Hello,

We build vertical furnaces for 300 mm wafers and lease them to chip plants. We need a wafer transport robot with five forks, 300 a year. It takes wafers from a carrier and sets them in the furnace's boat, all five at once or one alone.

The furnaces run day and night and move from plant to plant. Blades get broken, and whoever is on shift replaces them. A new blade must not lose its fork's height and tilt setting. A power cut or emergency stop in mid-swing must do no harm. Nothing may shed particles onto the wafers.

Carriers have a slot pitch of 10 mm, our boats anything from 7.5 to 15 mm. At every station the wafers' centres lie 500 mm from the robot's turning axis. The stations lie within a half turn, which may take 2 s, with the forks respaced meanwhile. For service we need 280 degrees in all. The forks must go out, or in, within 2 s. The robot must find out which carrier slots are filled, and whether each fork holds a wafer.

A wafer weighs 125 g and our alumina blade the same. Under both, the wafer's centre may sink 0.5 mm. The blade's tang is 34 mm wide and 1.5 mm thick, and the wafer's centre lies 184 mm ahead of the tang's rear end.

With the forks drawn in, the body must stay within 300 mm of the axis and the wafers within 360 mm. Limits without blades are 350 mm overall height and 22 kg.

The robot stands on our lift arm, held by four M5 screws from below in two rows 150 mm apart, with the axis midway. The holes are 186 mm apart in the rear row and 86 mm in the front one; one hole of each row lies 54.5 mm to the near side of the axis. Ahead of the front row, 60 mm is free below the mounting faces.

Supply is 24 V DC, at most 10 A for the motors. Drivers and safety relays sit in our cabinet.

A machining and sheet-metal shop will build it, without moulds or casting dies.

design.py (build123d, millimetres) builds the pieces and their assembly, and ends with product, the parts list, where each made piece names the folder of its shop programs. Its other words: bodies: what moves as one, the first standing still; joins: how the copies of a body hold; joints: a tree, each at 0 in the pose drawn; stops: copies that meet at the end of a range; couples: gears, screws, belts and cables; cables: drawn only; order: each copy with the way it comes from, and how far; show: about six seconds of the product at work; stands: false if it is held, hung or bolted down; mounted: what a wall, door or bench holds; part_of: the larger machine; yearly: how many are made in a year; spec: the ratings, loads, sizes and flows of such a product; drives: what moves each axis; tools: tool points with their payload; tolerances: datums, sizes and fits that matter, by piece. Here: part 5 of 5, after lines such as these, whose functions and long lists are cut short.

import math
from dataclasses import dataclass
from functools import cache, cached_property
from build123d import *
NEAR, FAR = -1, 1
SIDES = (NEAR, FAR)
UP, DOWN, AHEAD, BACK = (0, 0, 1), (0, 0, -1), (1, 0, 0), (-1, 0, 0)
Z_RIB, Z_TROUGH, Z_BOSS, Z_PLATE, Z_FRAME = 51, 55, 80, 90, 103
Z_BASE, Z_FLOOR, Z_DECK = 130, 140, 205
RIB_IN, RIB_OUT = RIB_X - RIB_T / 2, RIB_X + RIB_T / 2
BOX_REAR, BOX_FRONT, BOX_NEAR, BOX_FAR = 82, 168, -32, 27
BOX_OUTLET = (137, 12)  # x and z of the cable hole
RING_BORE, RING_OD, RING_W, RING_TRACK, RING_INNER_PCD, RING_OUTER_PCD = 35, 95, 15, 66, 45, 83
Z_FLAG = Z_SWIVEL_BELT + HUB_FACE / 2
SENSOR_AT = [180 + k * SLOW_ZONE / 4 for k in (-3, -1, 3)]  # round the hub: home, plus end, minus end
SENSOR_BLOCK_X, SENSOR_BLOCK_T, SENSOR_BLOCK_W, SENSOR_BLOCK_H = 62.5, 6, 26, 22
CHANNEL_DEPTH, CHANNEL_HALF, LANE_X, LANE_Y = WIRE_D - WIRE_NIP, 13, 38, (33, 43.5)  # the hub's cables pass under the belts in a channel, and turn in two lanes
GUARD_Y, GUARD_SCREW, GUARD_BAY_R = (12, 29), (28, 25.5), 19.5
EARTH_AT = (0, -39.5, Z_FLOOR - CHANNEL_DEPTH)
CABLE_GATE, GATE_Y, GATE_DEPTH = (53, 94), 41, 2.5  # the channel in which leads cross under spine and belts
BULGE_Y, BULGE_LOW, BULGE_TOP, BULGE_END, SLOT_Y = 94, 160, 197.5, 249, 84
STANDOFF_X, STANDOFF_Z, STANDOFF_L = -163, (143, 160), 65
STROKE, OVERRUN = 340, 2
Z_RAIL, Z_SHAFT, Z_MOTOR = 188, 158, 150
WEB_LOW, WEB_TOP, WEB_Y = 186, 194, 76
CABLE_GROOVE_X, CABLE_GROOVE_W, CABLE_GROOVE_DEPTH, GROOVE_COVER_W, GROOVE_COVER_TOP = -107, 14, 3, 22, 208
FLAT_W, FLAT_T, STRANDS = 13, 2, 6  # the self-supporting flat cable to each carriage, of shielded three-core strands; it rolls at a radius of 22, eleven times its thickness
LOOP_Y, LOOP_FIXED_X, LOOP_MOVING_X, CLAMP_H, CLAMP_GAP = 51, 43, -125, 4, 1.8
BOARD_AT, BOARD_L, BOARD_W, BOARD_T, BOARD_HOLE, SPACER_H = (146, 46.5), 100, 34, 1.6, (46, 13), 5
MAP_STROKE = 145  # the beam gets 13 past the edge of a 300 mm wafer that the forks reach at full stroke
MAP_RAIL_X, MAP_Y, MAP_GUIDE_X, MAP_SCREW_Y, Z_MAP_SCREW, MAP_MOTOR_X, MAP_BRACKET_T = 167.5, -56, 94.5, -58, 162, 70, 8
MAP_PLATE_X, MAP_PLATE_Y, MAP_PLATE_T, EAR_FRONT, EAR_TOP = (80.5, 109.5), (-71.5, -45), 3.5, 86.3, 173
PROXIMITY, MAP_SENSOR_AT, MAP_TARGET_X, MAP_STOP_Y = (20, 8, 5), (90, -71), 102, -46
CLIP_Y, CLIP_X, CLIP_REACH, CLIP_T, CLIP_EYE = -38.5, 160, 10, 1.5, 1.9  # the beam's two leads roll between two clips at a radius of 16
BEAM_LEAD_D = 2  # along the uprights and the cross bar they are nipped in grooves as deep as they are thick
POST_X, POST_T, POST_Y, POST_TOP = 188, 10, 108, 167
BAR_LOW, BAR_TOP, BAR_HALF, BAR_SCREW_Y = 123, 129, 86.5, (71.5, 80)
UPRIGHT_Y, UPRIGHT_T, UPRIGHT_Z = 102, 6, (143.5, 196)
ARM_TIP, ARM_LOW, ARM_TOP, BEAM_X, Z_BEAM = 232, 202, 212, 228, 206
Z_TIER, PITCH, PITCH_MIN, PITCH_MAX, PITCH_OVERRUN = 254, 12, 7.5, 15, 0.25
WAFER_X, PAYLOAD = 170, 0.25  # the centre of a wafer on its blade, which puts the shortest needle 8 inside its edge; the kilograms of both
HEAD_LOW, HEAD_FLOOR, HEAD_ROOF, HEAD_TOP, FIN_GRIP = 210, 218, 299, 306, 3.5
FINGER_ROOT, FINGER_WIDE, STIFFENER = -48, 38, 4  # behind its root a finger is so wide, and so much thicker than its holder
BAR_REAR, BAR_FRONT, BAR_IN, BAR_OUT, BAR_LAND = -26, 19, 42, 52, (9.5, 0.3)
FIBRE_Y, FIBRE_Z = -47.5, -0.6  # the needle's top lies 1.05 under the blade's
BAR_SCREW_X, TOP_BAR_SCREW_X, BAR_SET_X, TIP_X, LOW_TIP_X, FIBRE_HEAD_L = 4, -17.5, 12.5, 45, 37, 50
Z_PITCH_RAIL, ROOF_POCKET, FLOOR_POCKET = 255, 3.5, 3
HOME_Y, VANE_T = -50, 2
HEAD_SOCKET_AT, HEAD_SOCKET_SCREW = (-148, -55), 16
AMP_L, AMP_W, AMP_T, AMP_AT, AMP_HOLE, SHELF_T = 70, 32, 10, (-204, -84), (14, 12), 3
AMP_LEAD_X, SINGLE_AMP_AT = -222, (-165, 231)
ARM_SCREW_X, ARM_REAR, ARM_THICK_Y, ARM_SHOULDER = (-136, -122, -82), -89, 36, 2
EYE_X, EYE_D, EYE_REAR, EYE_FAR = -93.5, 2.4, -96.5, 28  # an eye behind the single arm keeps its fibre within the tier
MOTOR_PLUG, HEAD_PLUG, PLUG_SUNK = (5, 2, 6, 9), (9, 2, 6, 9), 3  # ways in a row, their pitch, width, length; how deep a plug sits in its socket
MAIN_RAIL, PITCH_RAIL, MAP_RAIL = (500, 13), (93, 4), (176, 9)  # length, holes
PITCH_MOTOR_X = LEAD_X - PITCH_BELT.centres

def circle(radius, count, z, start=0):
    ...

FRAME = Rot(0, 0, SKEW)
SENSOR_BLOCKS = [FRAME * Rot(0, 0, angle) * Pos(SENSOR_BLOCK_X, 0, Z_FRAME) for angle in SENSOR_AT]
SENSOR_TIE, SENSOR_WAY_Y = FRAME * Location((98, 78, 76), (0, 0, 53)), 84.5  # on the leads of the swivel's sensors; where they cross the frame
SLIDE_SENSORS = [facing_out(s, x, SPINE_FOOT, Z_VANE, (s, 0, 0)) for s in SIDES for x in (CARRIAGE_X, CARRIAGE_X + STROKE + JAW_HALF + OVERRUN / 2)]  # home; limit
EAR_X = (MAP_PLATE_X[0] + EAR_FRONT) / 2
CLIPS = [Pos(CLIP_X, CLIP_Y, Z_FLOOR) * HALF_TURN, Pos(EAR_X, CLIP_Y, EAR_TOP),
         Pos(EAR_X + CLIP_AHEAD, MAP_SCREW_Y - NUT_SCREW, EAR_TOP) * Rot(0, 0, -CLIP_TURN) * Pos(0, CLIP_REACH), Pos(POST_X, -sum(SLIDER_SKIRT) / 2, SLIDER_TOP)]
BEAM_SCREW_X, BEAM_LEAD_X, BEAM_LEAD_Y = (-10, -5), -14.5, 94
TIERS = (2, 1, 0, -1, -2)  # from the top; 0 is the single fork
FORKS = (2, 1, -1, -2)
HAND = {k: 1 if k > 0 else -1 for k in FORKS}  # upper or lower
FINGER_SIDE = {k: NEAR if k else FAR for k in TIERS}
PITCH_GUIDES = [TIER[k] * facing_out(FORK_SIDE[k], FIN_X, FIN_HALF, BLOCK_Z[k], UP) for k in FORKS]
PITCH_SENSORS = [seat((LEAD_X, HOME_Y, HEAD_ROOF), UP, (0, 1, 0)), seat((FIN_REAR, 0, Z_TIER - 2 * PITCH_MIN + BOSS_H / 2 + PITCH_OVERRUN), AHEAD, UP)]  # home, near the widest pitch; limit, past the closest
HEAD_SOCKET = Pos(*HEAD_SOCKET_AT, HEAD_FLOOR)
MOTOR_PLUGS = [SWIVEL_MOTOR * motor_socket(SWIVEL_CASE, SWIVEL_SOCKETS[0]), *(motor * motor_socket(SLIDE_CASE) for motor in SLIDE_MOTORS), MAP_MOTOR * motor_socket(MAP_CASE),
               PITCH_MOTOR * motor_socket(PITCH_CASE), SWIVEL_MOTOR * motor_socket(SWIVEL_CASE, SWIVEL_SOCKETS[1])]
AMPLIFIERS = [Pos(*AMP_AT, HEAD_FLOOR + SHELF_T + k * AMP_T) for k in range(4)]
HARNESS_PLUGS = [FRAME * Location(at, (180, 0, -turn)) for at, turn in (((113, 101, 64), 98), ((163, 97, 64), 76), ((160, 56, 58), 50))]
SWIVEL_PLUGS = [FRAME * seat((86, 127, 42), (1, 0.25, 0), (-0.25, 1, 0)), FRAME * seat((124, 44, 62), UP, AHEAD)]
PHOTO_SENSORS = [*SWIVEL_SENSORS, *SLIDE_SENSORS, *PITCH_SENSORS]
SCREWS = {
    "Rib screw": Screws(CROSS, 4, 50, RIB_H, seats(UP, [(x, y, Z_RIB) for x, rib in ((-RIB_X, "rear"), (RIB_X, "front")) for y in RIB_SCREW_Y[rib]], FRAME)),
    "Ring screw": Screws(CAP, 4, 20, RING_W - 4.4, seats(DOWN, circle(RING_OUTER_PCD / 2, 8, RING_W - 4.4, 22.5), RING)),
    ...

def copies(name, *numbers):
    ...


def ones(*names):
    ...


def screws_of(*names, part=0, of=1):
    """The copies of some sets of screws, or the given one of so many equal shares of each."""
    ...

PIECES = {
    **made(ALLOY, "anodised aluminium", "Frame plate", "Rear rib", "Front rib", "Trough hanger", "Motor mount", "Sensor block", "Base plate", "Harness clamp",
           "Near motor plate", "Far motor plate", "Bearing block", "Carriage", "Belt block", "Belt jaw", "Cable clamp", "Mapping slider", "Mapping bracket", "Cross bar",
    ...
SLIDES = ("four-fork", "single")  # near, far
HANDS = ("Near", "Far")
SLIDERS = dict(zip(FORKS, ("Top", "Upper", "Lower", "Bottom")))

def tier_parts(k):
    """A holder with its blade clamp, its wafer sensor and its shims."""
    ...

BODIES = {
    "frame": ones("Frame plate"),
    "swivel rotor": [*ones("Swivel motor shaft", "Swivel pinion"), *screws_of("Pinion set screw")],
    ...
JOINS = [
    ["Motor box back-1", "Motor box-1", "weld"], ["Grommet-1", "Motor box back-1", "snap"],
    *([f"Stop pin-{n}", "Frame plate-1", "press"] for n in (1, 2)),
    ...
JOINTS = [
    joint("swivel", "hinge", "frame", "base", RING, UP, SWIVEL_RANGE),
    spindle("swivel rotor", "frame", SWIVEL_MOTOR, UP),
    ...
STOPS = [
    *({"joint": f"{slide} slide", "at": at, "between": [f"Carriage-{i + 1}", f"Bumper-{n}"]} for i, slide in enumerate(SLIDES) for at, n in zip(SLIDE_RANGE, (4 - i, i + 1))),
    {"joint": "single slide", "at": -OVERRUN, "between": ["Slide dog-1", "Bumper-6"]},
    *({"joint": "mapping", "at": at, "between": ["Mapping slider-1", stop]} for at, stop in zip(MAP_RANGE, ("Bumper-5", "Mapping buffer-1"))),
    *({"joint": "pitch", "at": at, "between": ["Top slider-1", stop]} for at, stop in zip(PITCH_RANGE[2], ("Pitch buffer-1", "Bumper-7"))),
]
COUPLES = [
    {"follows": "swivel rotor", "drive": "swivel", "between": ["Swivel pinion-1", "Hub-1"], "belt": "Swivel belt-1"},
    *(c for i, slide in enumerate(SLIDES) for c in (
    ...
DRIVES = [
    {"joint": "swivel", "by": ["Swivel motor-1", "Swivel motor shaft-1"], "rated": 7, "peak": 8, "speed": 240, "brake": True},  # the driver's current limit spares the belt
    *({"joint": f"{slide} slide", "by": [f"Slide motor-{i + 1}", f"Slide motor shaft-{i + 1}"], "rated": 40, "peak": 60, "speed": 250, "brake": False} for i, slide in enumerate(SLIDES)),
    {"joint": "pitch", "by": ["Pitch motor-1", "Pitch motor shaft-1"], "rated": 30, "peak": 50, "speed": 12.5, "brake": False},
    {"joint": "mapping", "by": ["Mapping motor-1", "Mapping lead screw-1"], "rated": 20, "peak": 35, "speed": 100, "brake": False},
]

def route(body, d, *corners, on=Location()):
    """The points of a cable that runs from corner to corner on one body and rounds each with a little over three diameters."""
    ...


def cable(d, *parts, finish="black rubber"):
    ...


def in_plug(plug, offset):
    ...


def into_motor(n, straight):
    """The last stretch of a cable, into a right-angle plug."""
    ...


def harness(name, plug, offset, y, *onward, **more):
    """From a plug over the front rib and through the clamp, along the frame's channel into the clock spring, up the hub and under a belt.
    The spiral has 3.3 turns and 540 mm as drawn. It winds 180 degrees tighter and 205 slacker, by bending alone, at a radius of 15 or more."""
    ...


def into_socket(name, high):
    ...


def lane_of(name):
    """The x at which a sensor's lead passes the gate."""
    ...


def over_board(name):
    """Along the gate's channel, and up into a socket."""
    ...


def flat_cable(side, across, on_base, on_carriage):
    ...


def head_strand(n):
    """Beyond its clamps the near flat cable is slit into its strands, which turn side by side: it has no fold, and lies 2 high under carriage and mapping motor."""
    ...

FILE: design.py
def slide_motor_cable(side, offset):
    out, lane = STANDOFF_X + 8, side * (LANE_Y[0] + 5)
    return harness(f"{SLIDES[side > 0]} slide", 1, offset, lane, (-22, lane, Z_SUNK), (3 - LANE_X, lane, Z_LEADS), (out, lane, Z_LEADS), (out, side * 66, Z_LEADS), (out, side * 80, Z_MOTOR),
                   *into_motor(1 + (side > 0), 14))


def board_cable(name, plug, offset, y, high):
    top, end = into_socket(name, high)
    return harness(name, plug, offset, y, (22, y, Z_SUNK), (62, y, top[2]), (90, top[1], top[2]), top, end)


def swivel_cable(d, plug, end, rise, *way):
    """From a plug outside, through the motor box's grommet."""
    x, z = BOX_OUTLET[0], BOX_OUTLET[1] + rise
    return cable(d, route("frame", d, end, *way, (x, 60, z), (x, BOX_FAR - 4, z), on=FRAME), route("frame", d, *into_motor(plug, 3)))


def slide_sensor_lead(n, name):
    (x, y, z), gate = (SLIDE_SENSORS[n] * Pos(0, 0, 1.3)).position, lane_of(name)
    drop = [(gate + math.copysign(far, x), y, high) for far, high in ((14, Z_FLOOR + 1), (8, Z_GATE), (0, Z_GATE))]
    return cable(2, route("base", 2, (x, y, z - 6.7), (x, y, Z_FLOOR + 1), *drop, *over_board(name)), finish="grey rubber")


def from_head_socket(d, y, z, *onward, **more):
    return cable(d, route("four-fork carriage", d, tuple((HEAD_SOCKET * Pos(-6, y, z)).position), *onward), **more)


def amplifier_lead(n):
    """Supply and output of an amplifier that lies on the lowest one."""
    y, z, level = -9.5, 2 + 2.5 * n, AMPLIFIERS[n].position.Z + AMP_T / 2
    return from_head_socket(2, y, z, (-166 + 2 * n, HEAD_SOCKET_AT[1] + y, HEAD_FLOOR + z), (-190, -60, level), (AMP_LEAD_X, -60, level), (AMP_LEAD_X, AMP_AT[1] + AMP_W / 2, level))

def fibre(k):
    z, level = Z_TIER + k * PITCH + FIBRE_Z, HEAD_FLOOR + SHELF_T + AMP_T * (3.5 - FORKS.index(k))
    front = AMP_AT[0] + AMP_L / 2
    return cable(2.2, route(f"{SLIDERS[k].lower()} fork", 2.2, ((TIP_X if k > -2 else LOW_TIP_X) - FIBRE_HEAD_L, FIBRE_Y, z), (BAR_REAR, FIBRE_Y, z)),
                 route("four-fork carriage", 2.2, (CABLE_GROOVE_X + 7, -66, level + 3), (front + 30, -72, level + 1), (front + 12, -74, level), (front, -74, level)))


def beam_lead(side, name, *down):
    """Down the groove of its upright, through the clips on the near post and the slider's ears, round the rolling loop, and through the gate."""
    def clipped(n, *alongs):
        return [(CLIPS[n] * Pos(along, 1.1 * side, CLIP_EYE)).position for along in alongs]

    start = [(BEAM_X + BEAM_LEAD_X, side * across, Z_BEAM) for across in (UPRIGHT_Y, BEAM_LEAD_Y)] + [(YOKE_GROOVE_X, side * YOKE_GROOVE_Y, z) for z in (Z_BEAM, BULGE_LOW)]
    lane, turn, back, low = CLIP_Y + 1.1 * side, CLIP_X + 14 - 1.1 * side, CLIP_Y + 5.4 - 1.1 * side, Z_FLOOR + CLIP_EYE
    return cable(BEAM_LEAD_D, route("mapper", BEAM_LEAD_D, *start, *down, *clipped(3, YOKE_TURN_X - POST_X, -5), *clipped(2, 8.5 - 0.6 * side, -5.5),
                                    *clipped(1, 12 + 1.5 * side, MAP_PLATE_X[0] - EAR_X)),
                 route("base", BEAM_LEAD_D, (CLIP_X - 7, lane, low), (turn, lane, low), (turn, back + 10, low), (CLIP_X - 8, back + 10, low), (CLIP_X - 25, back, low),
                       (CABLE_GATE[1], back, Z_FLOOR + 1.2), (CABLE_GATE[1] - 4, back, Z_GATE), (lane_of(name), back, Z_GATE), *over_board(name)), finish="grey rubber")


def swivel_sensor_lead(n):
    """Down from its sensor, round the bearing, out through the far belt cover's window, over the frame's edge, and through the tie to its plug."""
    (x, y, z), r, low = in_plug(SWIVEL_PLUGS[1], 4 - 4 * n), SENSOR_BLOCK_X - 4.5, Z_FRAME + 1.1
    (across, up, _), lane = circle(1.16, 3, 0, -30)[n], RING_OD / 2 + 6.8 - 2.2 * n
    drop, tied = ((FRAME.inverse() * SENSOR_TIE * Pos(across, along, up)).position for along in (11 - up, -10))
    down = [circle(r, 1, high, SENSOR_AT[n])[0] for high in (Z_FLAG - 6.2, low)]
    round_hub = [circle(lane, 1, low, SENSOR_AT[n] - a)[0] for a in range(16, int(SENSOR_AT[n]) - 97, 13)]
    window = [(3 * n - 3, out, low) for out in (lane + 1, SENSOR_WAY_Y + 2.2 * across)]
    edge = [(u, v, low + 0.6 + up) for u, v in ((RIB_IN, SENSOR_WAY_Y + across), (drop.X, drop.Y))]
    return cable(2, route("frame", 2, *down, *round_hub, *window, *edge, drop, tied, (x, y, z + 18), (x, y, z), on=FRAME), finish="grey rubber")


Z_LEADS, CRIMP = Z_FLOOR + 2.7, 4  # the leads on the base plate; how far they reach into a plug
Z_SUNK, Z_GATE = Z_FLOOR - CHANNEL_DEPTH / 2, Z_FLOOR - GATE_DEPTH / 2
GROOVE_Y = WEB_Y + CABLE_GROOVE_DEPTH - 1.2
YOKE_GROOVE_X, YOKE_GROOVE_Y, YOKE_TURN_X = POST_X + (POST_T - BEAM_LEAD_D) / 2, UPRIGHT_Y - UPRIGHT_T / 2, POST_X + 9.5  # a beam lead in its groove, and where it turns in front of a post
SINGLE_AMP_FRONT = (SINGLE_AMP_AT[0] + AMP_L / 2, WEB_Y - AMP_T / 2)
HOME_LEAD, LIMIT_LEAD = (tuple((sensor * Pos(0, -6.7 * k, 4)).position) for sensor, k in zip(PITCH_SENSORS, (1, -1)))
# Supply: the furnace's controller holds all drivers and the stop circuit. Its emergency stop and door interlock cut the motor rail on two channels.
#   Motor rail, 24 V 8 A: one servo driver and four closed-loop stepper drivers. A stepper has one hybrid cable of 10 conductors: 4 phases, 5 encoder lines and the shield.
#     Swivel servo, 2.8 A at its peak, and its brake, 0.25 A from the driver's brake output, which drops when the rail is cut: 3 phases, 2 brake wires and the shield.
#     Its encoder has a cable and a motor plug of its own, of 9 conductors: 5 encoder lines, 3 Hall lines and the shield.
#     The pitch motor's lines cross the junction board to the near flat cable (18 cores), which also carries the head's sensors and ends in the head's plug.
#     White plug 1, 6 of 10 ways: servo and brake. White plug 2, 9 of 10: the three swivel sensors. Black plug 1, 25 of 26: the servo's encoder and the trunk.
#     Black plug 2, 21 of 26: both slide motors, 1.7 A each, and the frame's earth. Black plug 3, 21 of 26: mapping and pitch motors, 0.67 A each, and the base's earth.
#   Sensor rail, 24 V 0.5 A: the trunk (supply, 13 signals and shield), and the junction board's fuse and diode. Each sensor switches one NPN input of the controller:
#     home and limit of both slides and of the pitch, mapping home, the mapping beam and five wafer amplifiers.
#     The leads' plugs in the board's sockets are left out
#   Earth: one lead to the frame and one through the hub to the base; covers have it through their screws, and the carriages through cable shields,
#     which have a pin in the board's sockets "head" and "single wafer". The ring tags and the band's lacing are left out
#   Only the swivel has a brake: no axis is moved by its weight, and the upper and lower forks balance each other on their screws.
CABLES = [
    swivel_cable(6, 0, in_plug(SWIVEL_PLUGS[0], 0), 2.5, (116, 135, 42), (160, 116, 40), (184, 78, 30)),
    swivel_cable(4, 5, in_plug(HARNESS_PLUGS[0], -9), -3.5, (114, 92, 80), (140, 98, 80), (BOX_OUTLET[0], 86, 9)),
    *(swivel_sensor_lead(n) for n in range(3)),
    cable(2, route("frame", 2, *[Vector(in_plug(HARNESS_PLUGS[1], -16)) + (0, 0, rise) for rise in (0, 14)], (130, 126, 74), (RIB_OUT + 3, 124, 74), on=FRAME), finish="green rubber"),
    harness("earth", 2, -12, -GUARD_Y[1], (0, EARTH_AT[1] + 2.5, Z_SUNK), finish="green rubber"),
    slide_motor_cable(NEAR, 5),
    slide_motor_cable(FAR, -5),
    board_cable("trunk", 0, 0, LANE_Y[1] - 3, 17),
    board_cable("pitch feed", 2, 8, LANE_Y[0] + 2.7, 22),
    harness("mapping", 2, -3, MOTOR_PLUGS[3].position.Y - PLUG_SUNK, *into_motor(3, Z_MAP_SCREW - 4 - Z_SUNK)),
    *(head_strand(n) for n in range(STRANDS)),
    # Of the far flat cable one strand goes on beyond the clamps; the others only stiffen the loop.
    flat_cable(FAR, 0, [(LOOP_FIXED_X + 6, LOOP_Y, Z_FLOOR + 1), (88, LOOP_Y - 4, Z_FLOOR + SPACER_H + BOARD_T + 9), *into_socket("single wafer", 9)],
               [(CABLE_GROOVE_X, GROOVE_Y, 228), (*SINGLE_AMP_FRONT, 228)]),
    from_head_socket(3.5, 7, 6, (-168, -48, 224), *into_motor(4, -168 - PITCH_MOTOR_X - 4)),
    from_head_socket(3, -5, 6, (-180, -56, 226), (AMP_LEAD_X, -56, 226), (AMP_LEAD_X, AMP_AT[1] + AMP_W / 2, 226)),
    *(amplifier_lead(n) for n in (1, 2, 3)),
    from_head_socket(2, -1, 8, (-163, -56, 226), (-163, HOME_Y, HOME_LEAD[2]), HOME_LEAD, finish="grey rubber"),
    from_head_socket(2, 3, 3, (-173, -52, 220), (-173, 13.5, 220), (LIMIT_LEAD[0], 13.5, 220), (LIMIT_LEAD[0], 13.5, LIMIT_LEAD[2]), LIMIT_LEAD, finish="grey rubber"),
    *(slide_sensor_lead(n, name) for n, name in enumerate(f"{slide} {end}" for slide in SLIDES for end in ("home", "limit"))),
    cable(2, route("base", 2, (MAP_SENSOR_AT[0] - PROXIMITY[0] / 2, MAP_SENSOR_AT[1] - 1, Z_FLOOR + 1.2), *((MAP_MOTOR_X - 1.2, y, Z_FLOOR + 1.2) for y in (MAP_SENSOR_AT[1] - 1, 1 - GATE_Y)),
                   (lane_of("mapping home"), -GUARD_Y[1] - 3, Z_GATE), *over_board("mapping home")), finish="grey rubber"),
    beam_lead(NEAR, "emitter", (YOKE_TURN_X, -YOKE_GROOVE_Y, UPRIGHT_Z[0])),
    beam_lead(FAR, "receiver", *((x, y, (BAR_LOW + BAR_TOP) / 2) for x, y in ((YOKE_TURN_X, YOKE_GROOVE_Y), (YOKE_GROOVE_X, 70), (YOKE_GROOVE_X, -70), (YOKE_TURN_X, -BAR_HALF)))),
    *(fibre(k) for k in FORKS),
    # The arm's eye keeps the single fork's fibre within its own tier until it is past the other forks.
    cable(2.2, route("single carriage", 2.2, *((*p, Z_TIER + FIBRE_Z) for p in ((TIP_X - FIBRE_HEAD_L, FIBRE_Y), (FINGER_ROOT, FIBRE_Y), (EYE_X, -5), (EYE_X, ARM_THICK_Y))),
                     (EYE_X, SINGLE_AMP_FRONT[1], 238), (*SINGLE_AMP_FRONT, 238))),
]


def put(names, way=UP, travel=60, **more):
    return {"put": [names] if isinstance(names, str) else list(names), "from": list(way), "travel": travel, **more}


def slip(name, *path):
    return {"put": [name], "path": [list(move) for move in path]}


def wound(name):  # an endless belt is looped over its pulleys while one of them is loose
    return {"put": [name], "in_place": "wound"}


def group(name, *steps):
    return {"group": name, "steps": flat(steps)}


def flat(steps):
    return [s for step in steps for s in (flat(step) if isinstance(step, list) else [step])]


def tighten(*names, part=0, of=1):
    """Drives in the screws of some sets, those that point the same way in one step."""
    steps = {}
    for copy in screws_of(*names, part=part, of=of):
        name, n = copy.rsplit("-", 1)
        way = tuple(round(v, 4) for v in Plane(SCREWS[name].seats[int(n) - 1]).z_dir)
        steps.setdefault((name, way), put([], way, SCREWS[name].length + 6))["put"].append(copy)
    return list(steps.values())


def rail_screws(name, numbers, guide, shifts=None):
    """Some screws of a rail, with its guides pushed off the holes."""
    aside = {"aside": {f"{guide}-{n}": list(shift) for n, shift in shifts.items()}} if shifts else {}
    return [{**step, "put": [c for c in step["put"] if c in copies(name, *numbers)], **aside} for step in tighten(name)]


def outward(i, place=Location()):
    return tuple(Plane(place).y_dir * SIDES[i])


def fit_sensor(n, way, travel=20):
    return [put(f"Photo sensor-{n}", way, travel), tighten("Sensor screw", part=n - 1, of=len(PHOTO_SENSORS))]


def bearing(name, n, way):
    return put([f"{name} inner ring-{n}", f"{name} outer ring-{n}"], way, 10)


def shaft_group(n):
    i, out, back = n % 2, outward(n % 2), outward(1 - n % 2)
    large = [put(f"Large pulley-{n + 1}", out, 20), tighten("Large pulley set screw", part=n, of=2)] if n < 2 else []
    return [group(f"shaft {n + 1}", put(f"Bearing block-{n + 1}"), bearing("Shaft bearing", 2 * n + 1, back), bearing("Shaft bearing", 2 * n + 2, out),
                  put(f"Drive shaft-{i + 1}" if n < 2 else f"Idler shaft-{i + 1}", out), put(f"Main pulley-{n + 1}", back, 25), tighten("Main pulley set screw", part=n, of=4), large),
            put(f"@shaft {n + 1}")]


def motor_steps(i):
    """The first belt slips onto its flangeless large pulley through the pocket in the base plate, while the motor plate is still loose."""
    out, back = outward(i), outward(1 - i)
    return [group(f"slide motor {i + 1}", put(f"{HANDS[i]} motor plate-1"), put([f"Slide motor-{i + 1}", f"Slide motor shaft-{i + 1}"], out), tighten("Slide motor screw", part=i, of=2),
                  put(f"Motor pulley-{i + 1}", back, 25), tighten("Motor pulley set screw", part=i, of=2), put(f"Motor plug-{i + 2}", AHEAD, 10), put(copies("Standoff", 2 * i + 1, 2 * i + 2), out, 10)),
            slip(f"@slide motor {i + 1}", (0, 0, 4), Vector(out) * 60), wound(f"First belt-{i + 1}"), tighten("Motor plate screw", part=i, of=2)]


def slide_steps(i):
    out = outward(i)
    return [fit_sensor(4 + 2 * i, out, 80), fit_sensor(5 + 2 * i, out, 80), put(f"Belt jaw-{i + 1}", out, 80), put(f"Belt block-{i + 1}", out, 80), tighten("Jaw screw", part=i, of=2)]


def guard_steps(n):
    """A guard is slid under its belt, over the leads."""
    return [slip(f"Lead guard-{n + 1}", (0, 0, 4.3), Vector(outward(n % 2)) * 12, (0, 0, 80)), tighten("Guard screw", part=n, of=4)]


def tier_steps(k):
    n, near = TIERS.index(k), outward(0)
    holder, clamp, bar, tip, *shims = tier_parts(k)[:6]
    return [slip(holder, (0, -6 * FINGER_SIDE[k], 0), (80, 0, 0)), tighten("Holder screw", "Levelling screw", part=n, of=5), put(shims), put(clamp), tighten("Blade screw", part=n, of=5),
            put(bar, near), tighten("Sensor bar screw", part=n, of=5), put(tip, AHEAD), tighten("Fibre set screw", part=n, of=5)]


def lead_group(i, name, forks):
    """On the bench a pitch screw gets its sliders, then pulley, spacer and upper bearing, which are tightened for good. Then it goes onto its two guides."""
    sliders = [[put(f"{SLIDERS[k]} slider-1", (0, 0, HAND[k])), tighten("Nut screw", part=FORKS.index(k), of=4)] for k in forks]
    return [group(f"{name.lower()} screw", put([f"{name} pitch screw-1", *copies(f"{name} nut", 1, 2)]), sliders, put(f"Screw pulley-{i + 1}", UP, 20), put(f"Screw spacer-{i + 3}", UP, 20),
                  bearing("Screw bearing", 2 * i + 2, UP), tighten("Journal screw", part=2 * i + 1, of=4), tighten("Pitch pulley set screw", part=i, of=3)),
            put(f"@{name.lower()} screw", outward(i), 80), *(tighten("Slider screw", part=FORKS.index(k), of=4) for k in forks)]


COVERED = (1, 4, 14, 17)  # the rail screws under the guides
FRAME_AHEAD = tuple(Plane(FRAME).x_dir)
# Each screw is listed once. Those of the bearing blocks and holders are tightened last, when belts and forks are set
ORDER = flat([
    put("Frame plate-1"), put(ones("Rear rib", "Front rib"), DOWN), tighten("Rib screw"), put("Harness bracket-1", FRAME_AHEAD), tighten("Harness bracket screw"),
    put(copies("Stop pin", 1, 2)), put(ones("Roller bearing outer ring", "Roller bearing inner ring")), tighten("Ring screw"), put("Hub-1"), tighten("Hub screw"), put("Dowel-1"),
    put("Hub bush-1", DOWN, 40),
    group("swivel drive", put("Motor mount-1"), put(ones("Swivel motor", "Swivel motor shaft"), DOWN), tighten("Gearhead screw"), put("Swivel pinion-1"), tighten("Pinion set screw")),
    put("@swivel drive", UP, 110), wound("Swivel belt-1"), tighten("Mount screw"), put("Flag ring-1"), tighten("Flag screw"),
    *([group(f"swivel sensor {n}", put(f"Sensor block-{n}"), fit_sensor(n, -Plane(block).x_dir)), put(f"@swivel sensor {n}", Plane(block).x_dir, 15)] for n, block in enumerate(SENSOR_BLOCKS, 1)),
    tighten("Sensor block screw"),
    *([group(f"belt cover {i + 1}", put(f"{HANDS[i]} belt cover-1"), put(copies("Clinch nut", 2 * i + 1, 2 * i + 2), outward(1 - i, FRAME), 5)), put(f"@belt cover {i + 1}", outward(i, FRAME))] for i in (0, 1)),
    tighten("Belt cover screw"), put("Rear belt cover-1"), tighten("Belt cover lap screw", "Rear cover screw"),
    group("base", put("Base plate-1"), put("Swivel buffer-1", DOWN), put("Bumper-5", AHEAD, 10), *(shaft_group(n) for n in range(4)), wound("Main belt-1"), wound("Main belt-2"),
          tighten("Bearing block screw"),
          group("spine", put("Spine-1"), put(copies("Dowel", 2, 3), DOWN), *(put([f"Main rail-{i + 1}", *copies("Main guide", 2 * i + 1, 2 * i + 2)], outward(i)) for i in (0, 1)),
                rail_screws("Rail screw", [n for n in range(1, 27) if n not in COVERED], "Main guide"), rail_screws("Rail screw", COVERED, "Main guide", dict.fromkeys((1, 2, 3, 4), (42, 0, 0))),
                *(put(f"Carriage-{i + 1}", outward(i)) for i in (0, 1)), tighten("Carriage screw"),
                put(copies("Cable clamp", 3, 4), DOWN), tighten("Cable clamp screw", part=1, of=2)),
          put("@spine", UP, 80), tighten("Spine screw"), slide_steps(0), slide_steps(1), motor_steps(0), motor_steps(1),
          guard_steps(2), guard_steps(3), put(copies("Board spacer", 1, 2, 3, 4)), put("Junction board-1"), tighten("Board screw"),
          put(ones("Mapping rail", "Mapping guide")), put(ones("Mapping buffer", "Mapping sensor", "Lead clip")), tighten("Mapping sensor screw"), tighten("Clip screw", of=4),
          rail_screws("Mapping rail screw", range(3, MAP_RAIL[1] + 1), "Mapping guide"), rail_screws("Mapping rail screw", (1, 2), "Mapping guide", {1: (42, 0, 0)}),
          put("Mapping slider-1"), tighten("Mapping slider screw"), put(copies("Cable clamp", 1, 2)), tighten("Cable clamp screw", of=2),
          group("mapping drive", put("Mapping bracket-1"), put(ones("Mapping motor", "Mapping lead screw"), BACK, 180), tighten("Mapping motor screw"), put("Mapping nut-1", AHEAD, 170)),
          put("@mapping drive"), tighten("Mapping bracket screw", "Mapping nut screw"), put(copies("Lead clip", 2, 3)), *(tighten("Clip screw", part=n, of=4) for n in (1, 2)),
          put([f"{hand} lower cover-1" for hand in HANDS], DOWN), tighten("Flange screw")),
    put("@base"), tighten("Base screw"), put("Spool stem-1", DOWN, 90), put("Harness spool-1", DOWN), tighten("Spool screw"),
    put("Harness clamp-1", DOWN), tighten("Harness clamp screw", "Earth screw"), guard_steps(0), guard_steps(1), put("Motor plug-4", outward(1), 6), put(copies("Motor plug", 1, 6), FRAME_AHEAD, 10),
    put(copies("Groove cover", 1, 2)), tighten("Groove cover screw"), *(put(f"{HANDS[i]} side plate-1", outward(i)) for i in (0, 1)), tighten("Side plate screw"),
    *([group(f"upper cover {i + 1}", put(f"{HANDS[i]} upper cover-1"), put(copies("Clinch nut", 2 * i + 5, 2 * i + 6), outward(1 - i), 5)),
       slip(f"@upper cover {i + 1}", (0, 0, 12), Vector(outward(i)) * 40)] for i in (0, 1)), tighten("Side cover screw"),
    *([group(f"end {n}", put(f"End block-{n}"), put(copies("Bumper", 2 * n - 1, 2 * n), inward, 10)), put(f"@end {n}")] for n, inward in ((1, BACK), (2, AHEAD))), tighten("End block screw"),
    put("Nose cover-1", AHEAD), put("Tail cover-1", BACK), tighten("End cover screw"), put(copies("Deck panel", 1, 2)), tighten("Deck screw"),
    put("Amplifier-5", outward(0), 20), tighten("Single amplifier screw"), put("Single cover-1", outward(0), 20), tighten("Single cover screw"),
    group("head", put("Head floor-1"), bearing("Screw bearing", 1, UP), bearing("Screw bearing", 3, UP), put(copies("Screw spacer", 1, 2)), put("Bumper-6", AHEAD, 10),
          put("Head socket-1"), tighten("Head socket screw"),
          group("pitch unit", put("Fin-1"), put(copies("Small dowel", 1, 2), DOWN, 10), put("Pitch buffer-1", outward(0), 15), fit_sensor(9, BACK),
                *(put([f"Pitch rail-{i + 1}", *copies("Pitch guide", *numbers)], outward(i)) for i, numbers in enumerate(((1, 4), (2, 3)))),
                *(rail_screws("Pitch rail screw", numbers, "Pitch guide", {n + 1: (0, 0, Z_PITCH_RAIL + park + 14.5 * HAND[k] - PITCH_GUIDES[n].position.Z) for n, k in enumerate(FORKS)})
                  for numbers, park in (((3, 4, 7, 8), -22.5), ((1, 2, 5, 6), 22.5))),
                lead_group(0, "Outer", (2, -2)), lead_group(1, "Inner", (1, -1))),
          put("@pitch unit"), tighten("Fin screw", of=2), *(tighten("Journal screw", part=n, of=4) for n in (0, 2)), put("Motor stool-1"), tighten("Stool screw"),
          group("pitch drive", put("Stool plate-1"), put(ones("Pitch motor", "Pitch motor shaft"), DOWN), tighten("Pitch motor screw"), put("Pitch motor pulley-1"),
                tighten("Pitch pulley set screw", part=2, of=3), put("Motor plug-5", outward(0), 10)),
          put("@pitch drive", UP, 80), wound("Pitch belt-1"), tighten("Stool plate screw"), put(copies("Wave washer", 1, 2)), put(copies("Column", 1, 2)), tighten("Column screw", of=2),
          put("Amplifier shelf-1"), *(put(f"Amplifier-{n}") for n in (1, 2, 3, 4)), tighten("Amplifier screw"),
          group("roof", put("Head roof-1"), fit_sensor(8, DOWN), put("Bumper-7", DOWN, 10)),
          put("@roof"), tighten("Fin screw", "Column screw", part=1, of=2), *(tier_steps(k) for k in reversed(FORKS)), put("Levelling bridge-1"), tighten("Bridge screw"),
          put("Amplifier cover-1", outward(0)), tighten("Amplifier cover screw"), put("Head cap-1", UP, 110), tighten("Head cap screw", "Head side screw")),
    put("@head", UP, 100), tighten("Head screw"), put("Head plug-1", AHEAD, 8), put("Slide dog-1", AHEAD), tighten("Dog screw"),
    group("single fork", put("Single arm-1"), tier_steps(0)), put("@single fork", AHEAD, 200), tighten("Single arm screw"),
    put("Hood-1", outward(0)), tighten("Hood screw"),
    *([put(f"{HANDS[i]} motor cover-1", outward(i), 80), slip(f"{HANDS[i]} lead cover-1", Vector(outward(i)) * 25, (55, 0, 0))] for i in (0, 1)), tighten("Housing screw", "Housing foot screw"),
    *([group(f"mapping arm {i + 1}", put(f"Mapping post-{i + 1}"), put(f"Mapping upright-{i + 1}"), tighten("Upright screw", part=i, of=2), put(f"{HANDS[i]} mapping arm-1", outward(i)),
             tighten("Mapping arm screw", part=i, of=2), put(f"Beam head-{i + 1}", outward(i)), tighten("Beam head screw", part=i, of=2),
             [] if i else [put("Lead clip-4"), tighten("Clip screw", part=3, of=4)]), put(f"@mapping arm {i + 1}", outward(i))] for i in (0, 1)),
    tighten("Post screw"), put("Cross bar-1", DOWN, 20), tighten("Cross bar screw"), put(copies("Post dowel", 1, 2), AHEAD, 20),
    put(copies("Trough hanger", 1, 2), DOWN), tighten("Hanger screw"), put("Trough-1", DOWN), tighten("Trough screw"),
    group("motor box", put("Motor box-1"), put("Motor box back-1", outward(1, FRAME)), put("Grommet-1", outward(1, FRAME), 10)), put("@motor box", DOWN, 100), tighten("Box screw"),
    put([*copies("Harness plug", 1, 2, 3), *copies("Swivel plug", 1, 2)], DOWN), {"put": ["Cable tie-1"], "in_place": "tied"},
])

product = {
    "name": "Five-fork wafer transport robot",
    "yearly": 300,
    "pieces": PIECES,
    "bodies": BODIES,
    "joins": JOINS,
    "joints": JOINTS,
    "stops": STOPS,
    "couples": COUPLES,
    "drives": DRIVES,
    "tools": [{"on": f"Holder-{n + 1}", "at": [WAFER_X, 0, Z_TIER + k * PITCH], "payload_kg": PAYLOAD} for n, k in enumerate(TIERS)],  # a blade and a wafer
    "tolerances": {"Bearing block": {"general": "ISO 2768-mK", "datums": [[0, 0, 0]], "features": [{"at": [0, 0, Z_SHAFT - Z_FLOOR], "size": [-0.005, 0.005], "ra": 0.8}]},
                   "together": [["Mapping post", "Mapping slider"]]},
    "cables": CABLES,
    "order": ORDER,
    "show": [
        {"move": {"mapping": MAP_STROKE}, "seconds": 1.5},
        {"move": {"mapping": 0, "single slide": STROKE}, "seconds": 1.5},
        {"move": {"single slide": 0, "pitch": 2 * (PITCH_MIN - PITCH)}, "seconds": 1.4},
        {"move": {"swivel": -90, "pitch": 2 * (PITCH_MAX - PITCH)}, "seconds": 1.2},
        {"move": {"single slide": STROKE, "four-fork slide": STROKE}, "seconds": 1.4},
        {"move": {"single slide": 0, "four-fork slide": 0}, "seconds": 1.4},
        {"move": {"swivel": 0, "pitch": 0}, "seconds": 0.8},
    ],
    "stands": False,
    "mounted": ones("Rear rib", "Front rib"),
    "part_of": "vertical furnace",
    "spec": {"grams": 20000, "volts": 24,
             "loads": [{"on": f"Holder-{n + 1}", "newtons": 9.81 * PAYLOAD, "way": list(DOWN), "at": [WAFER_X, 0, Z_TIER + k * PITCH]} for n, k in enumerate(TIERS)]},
}
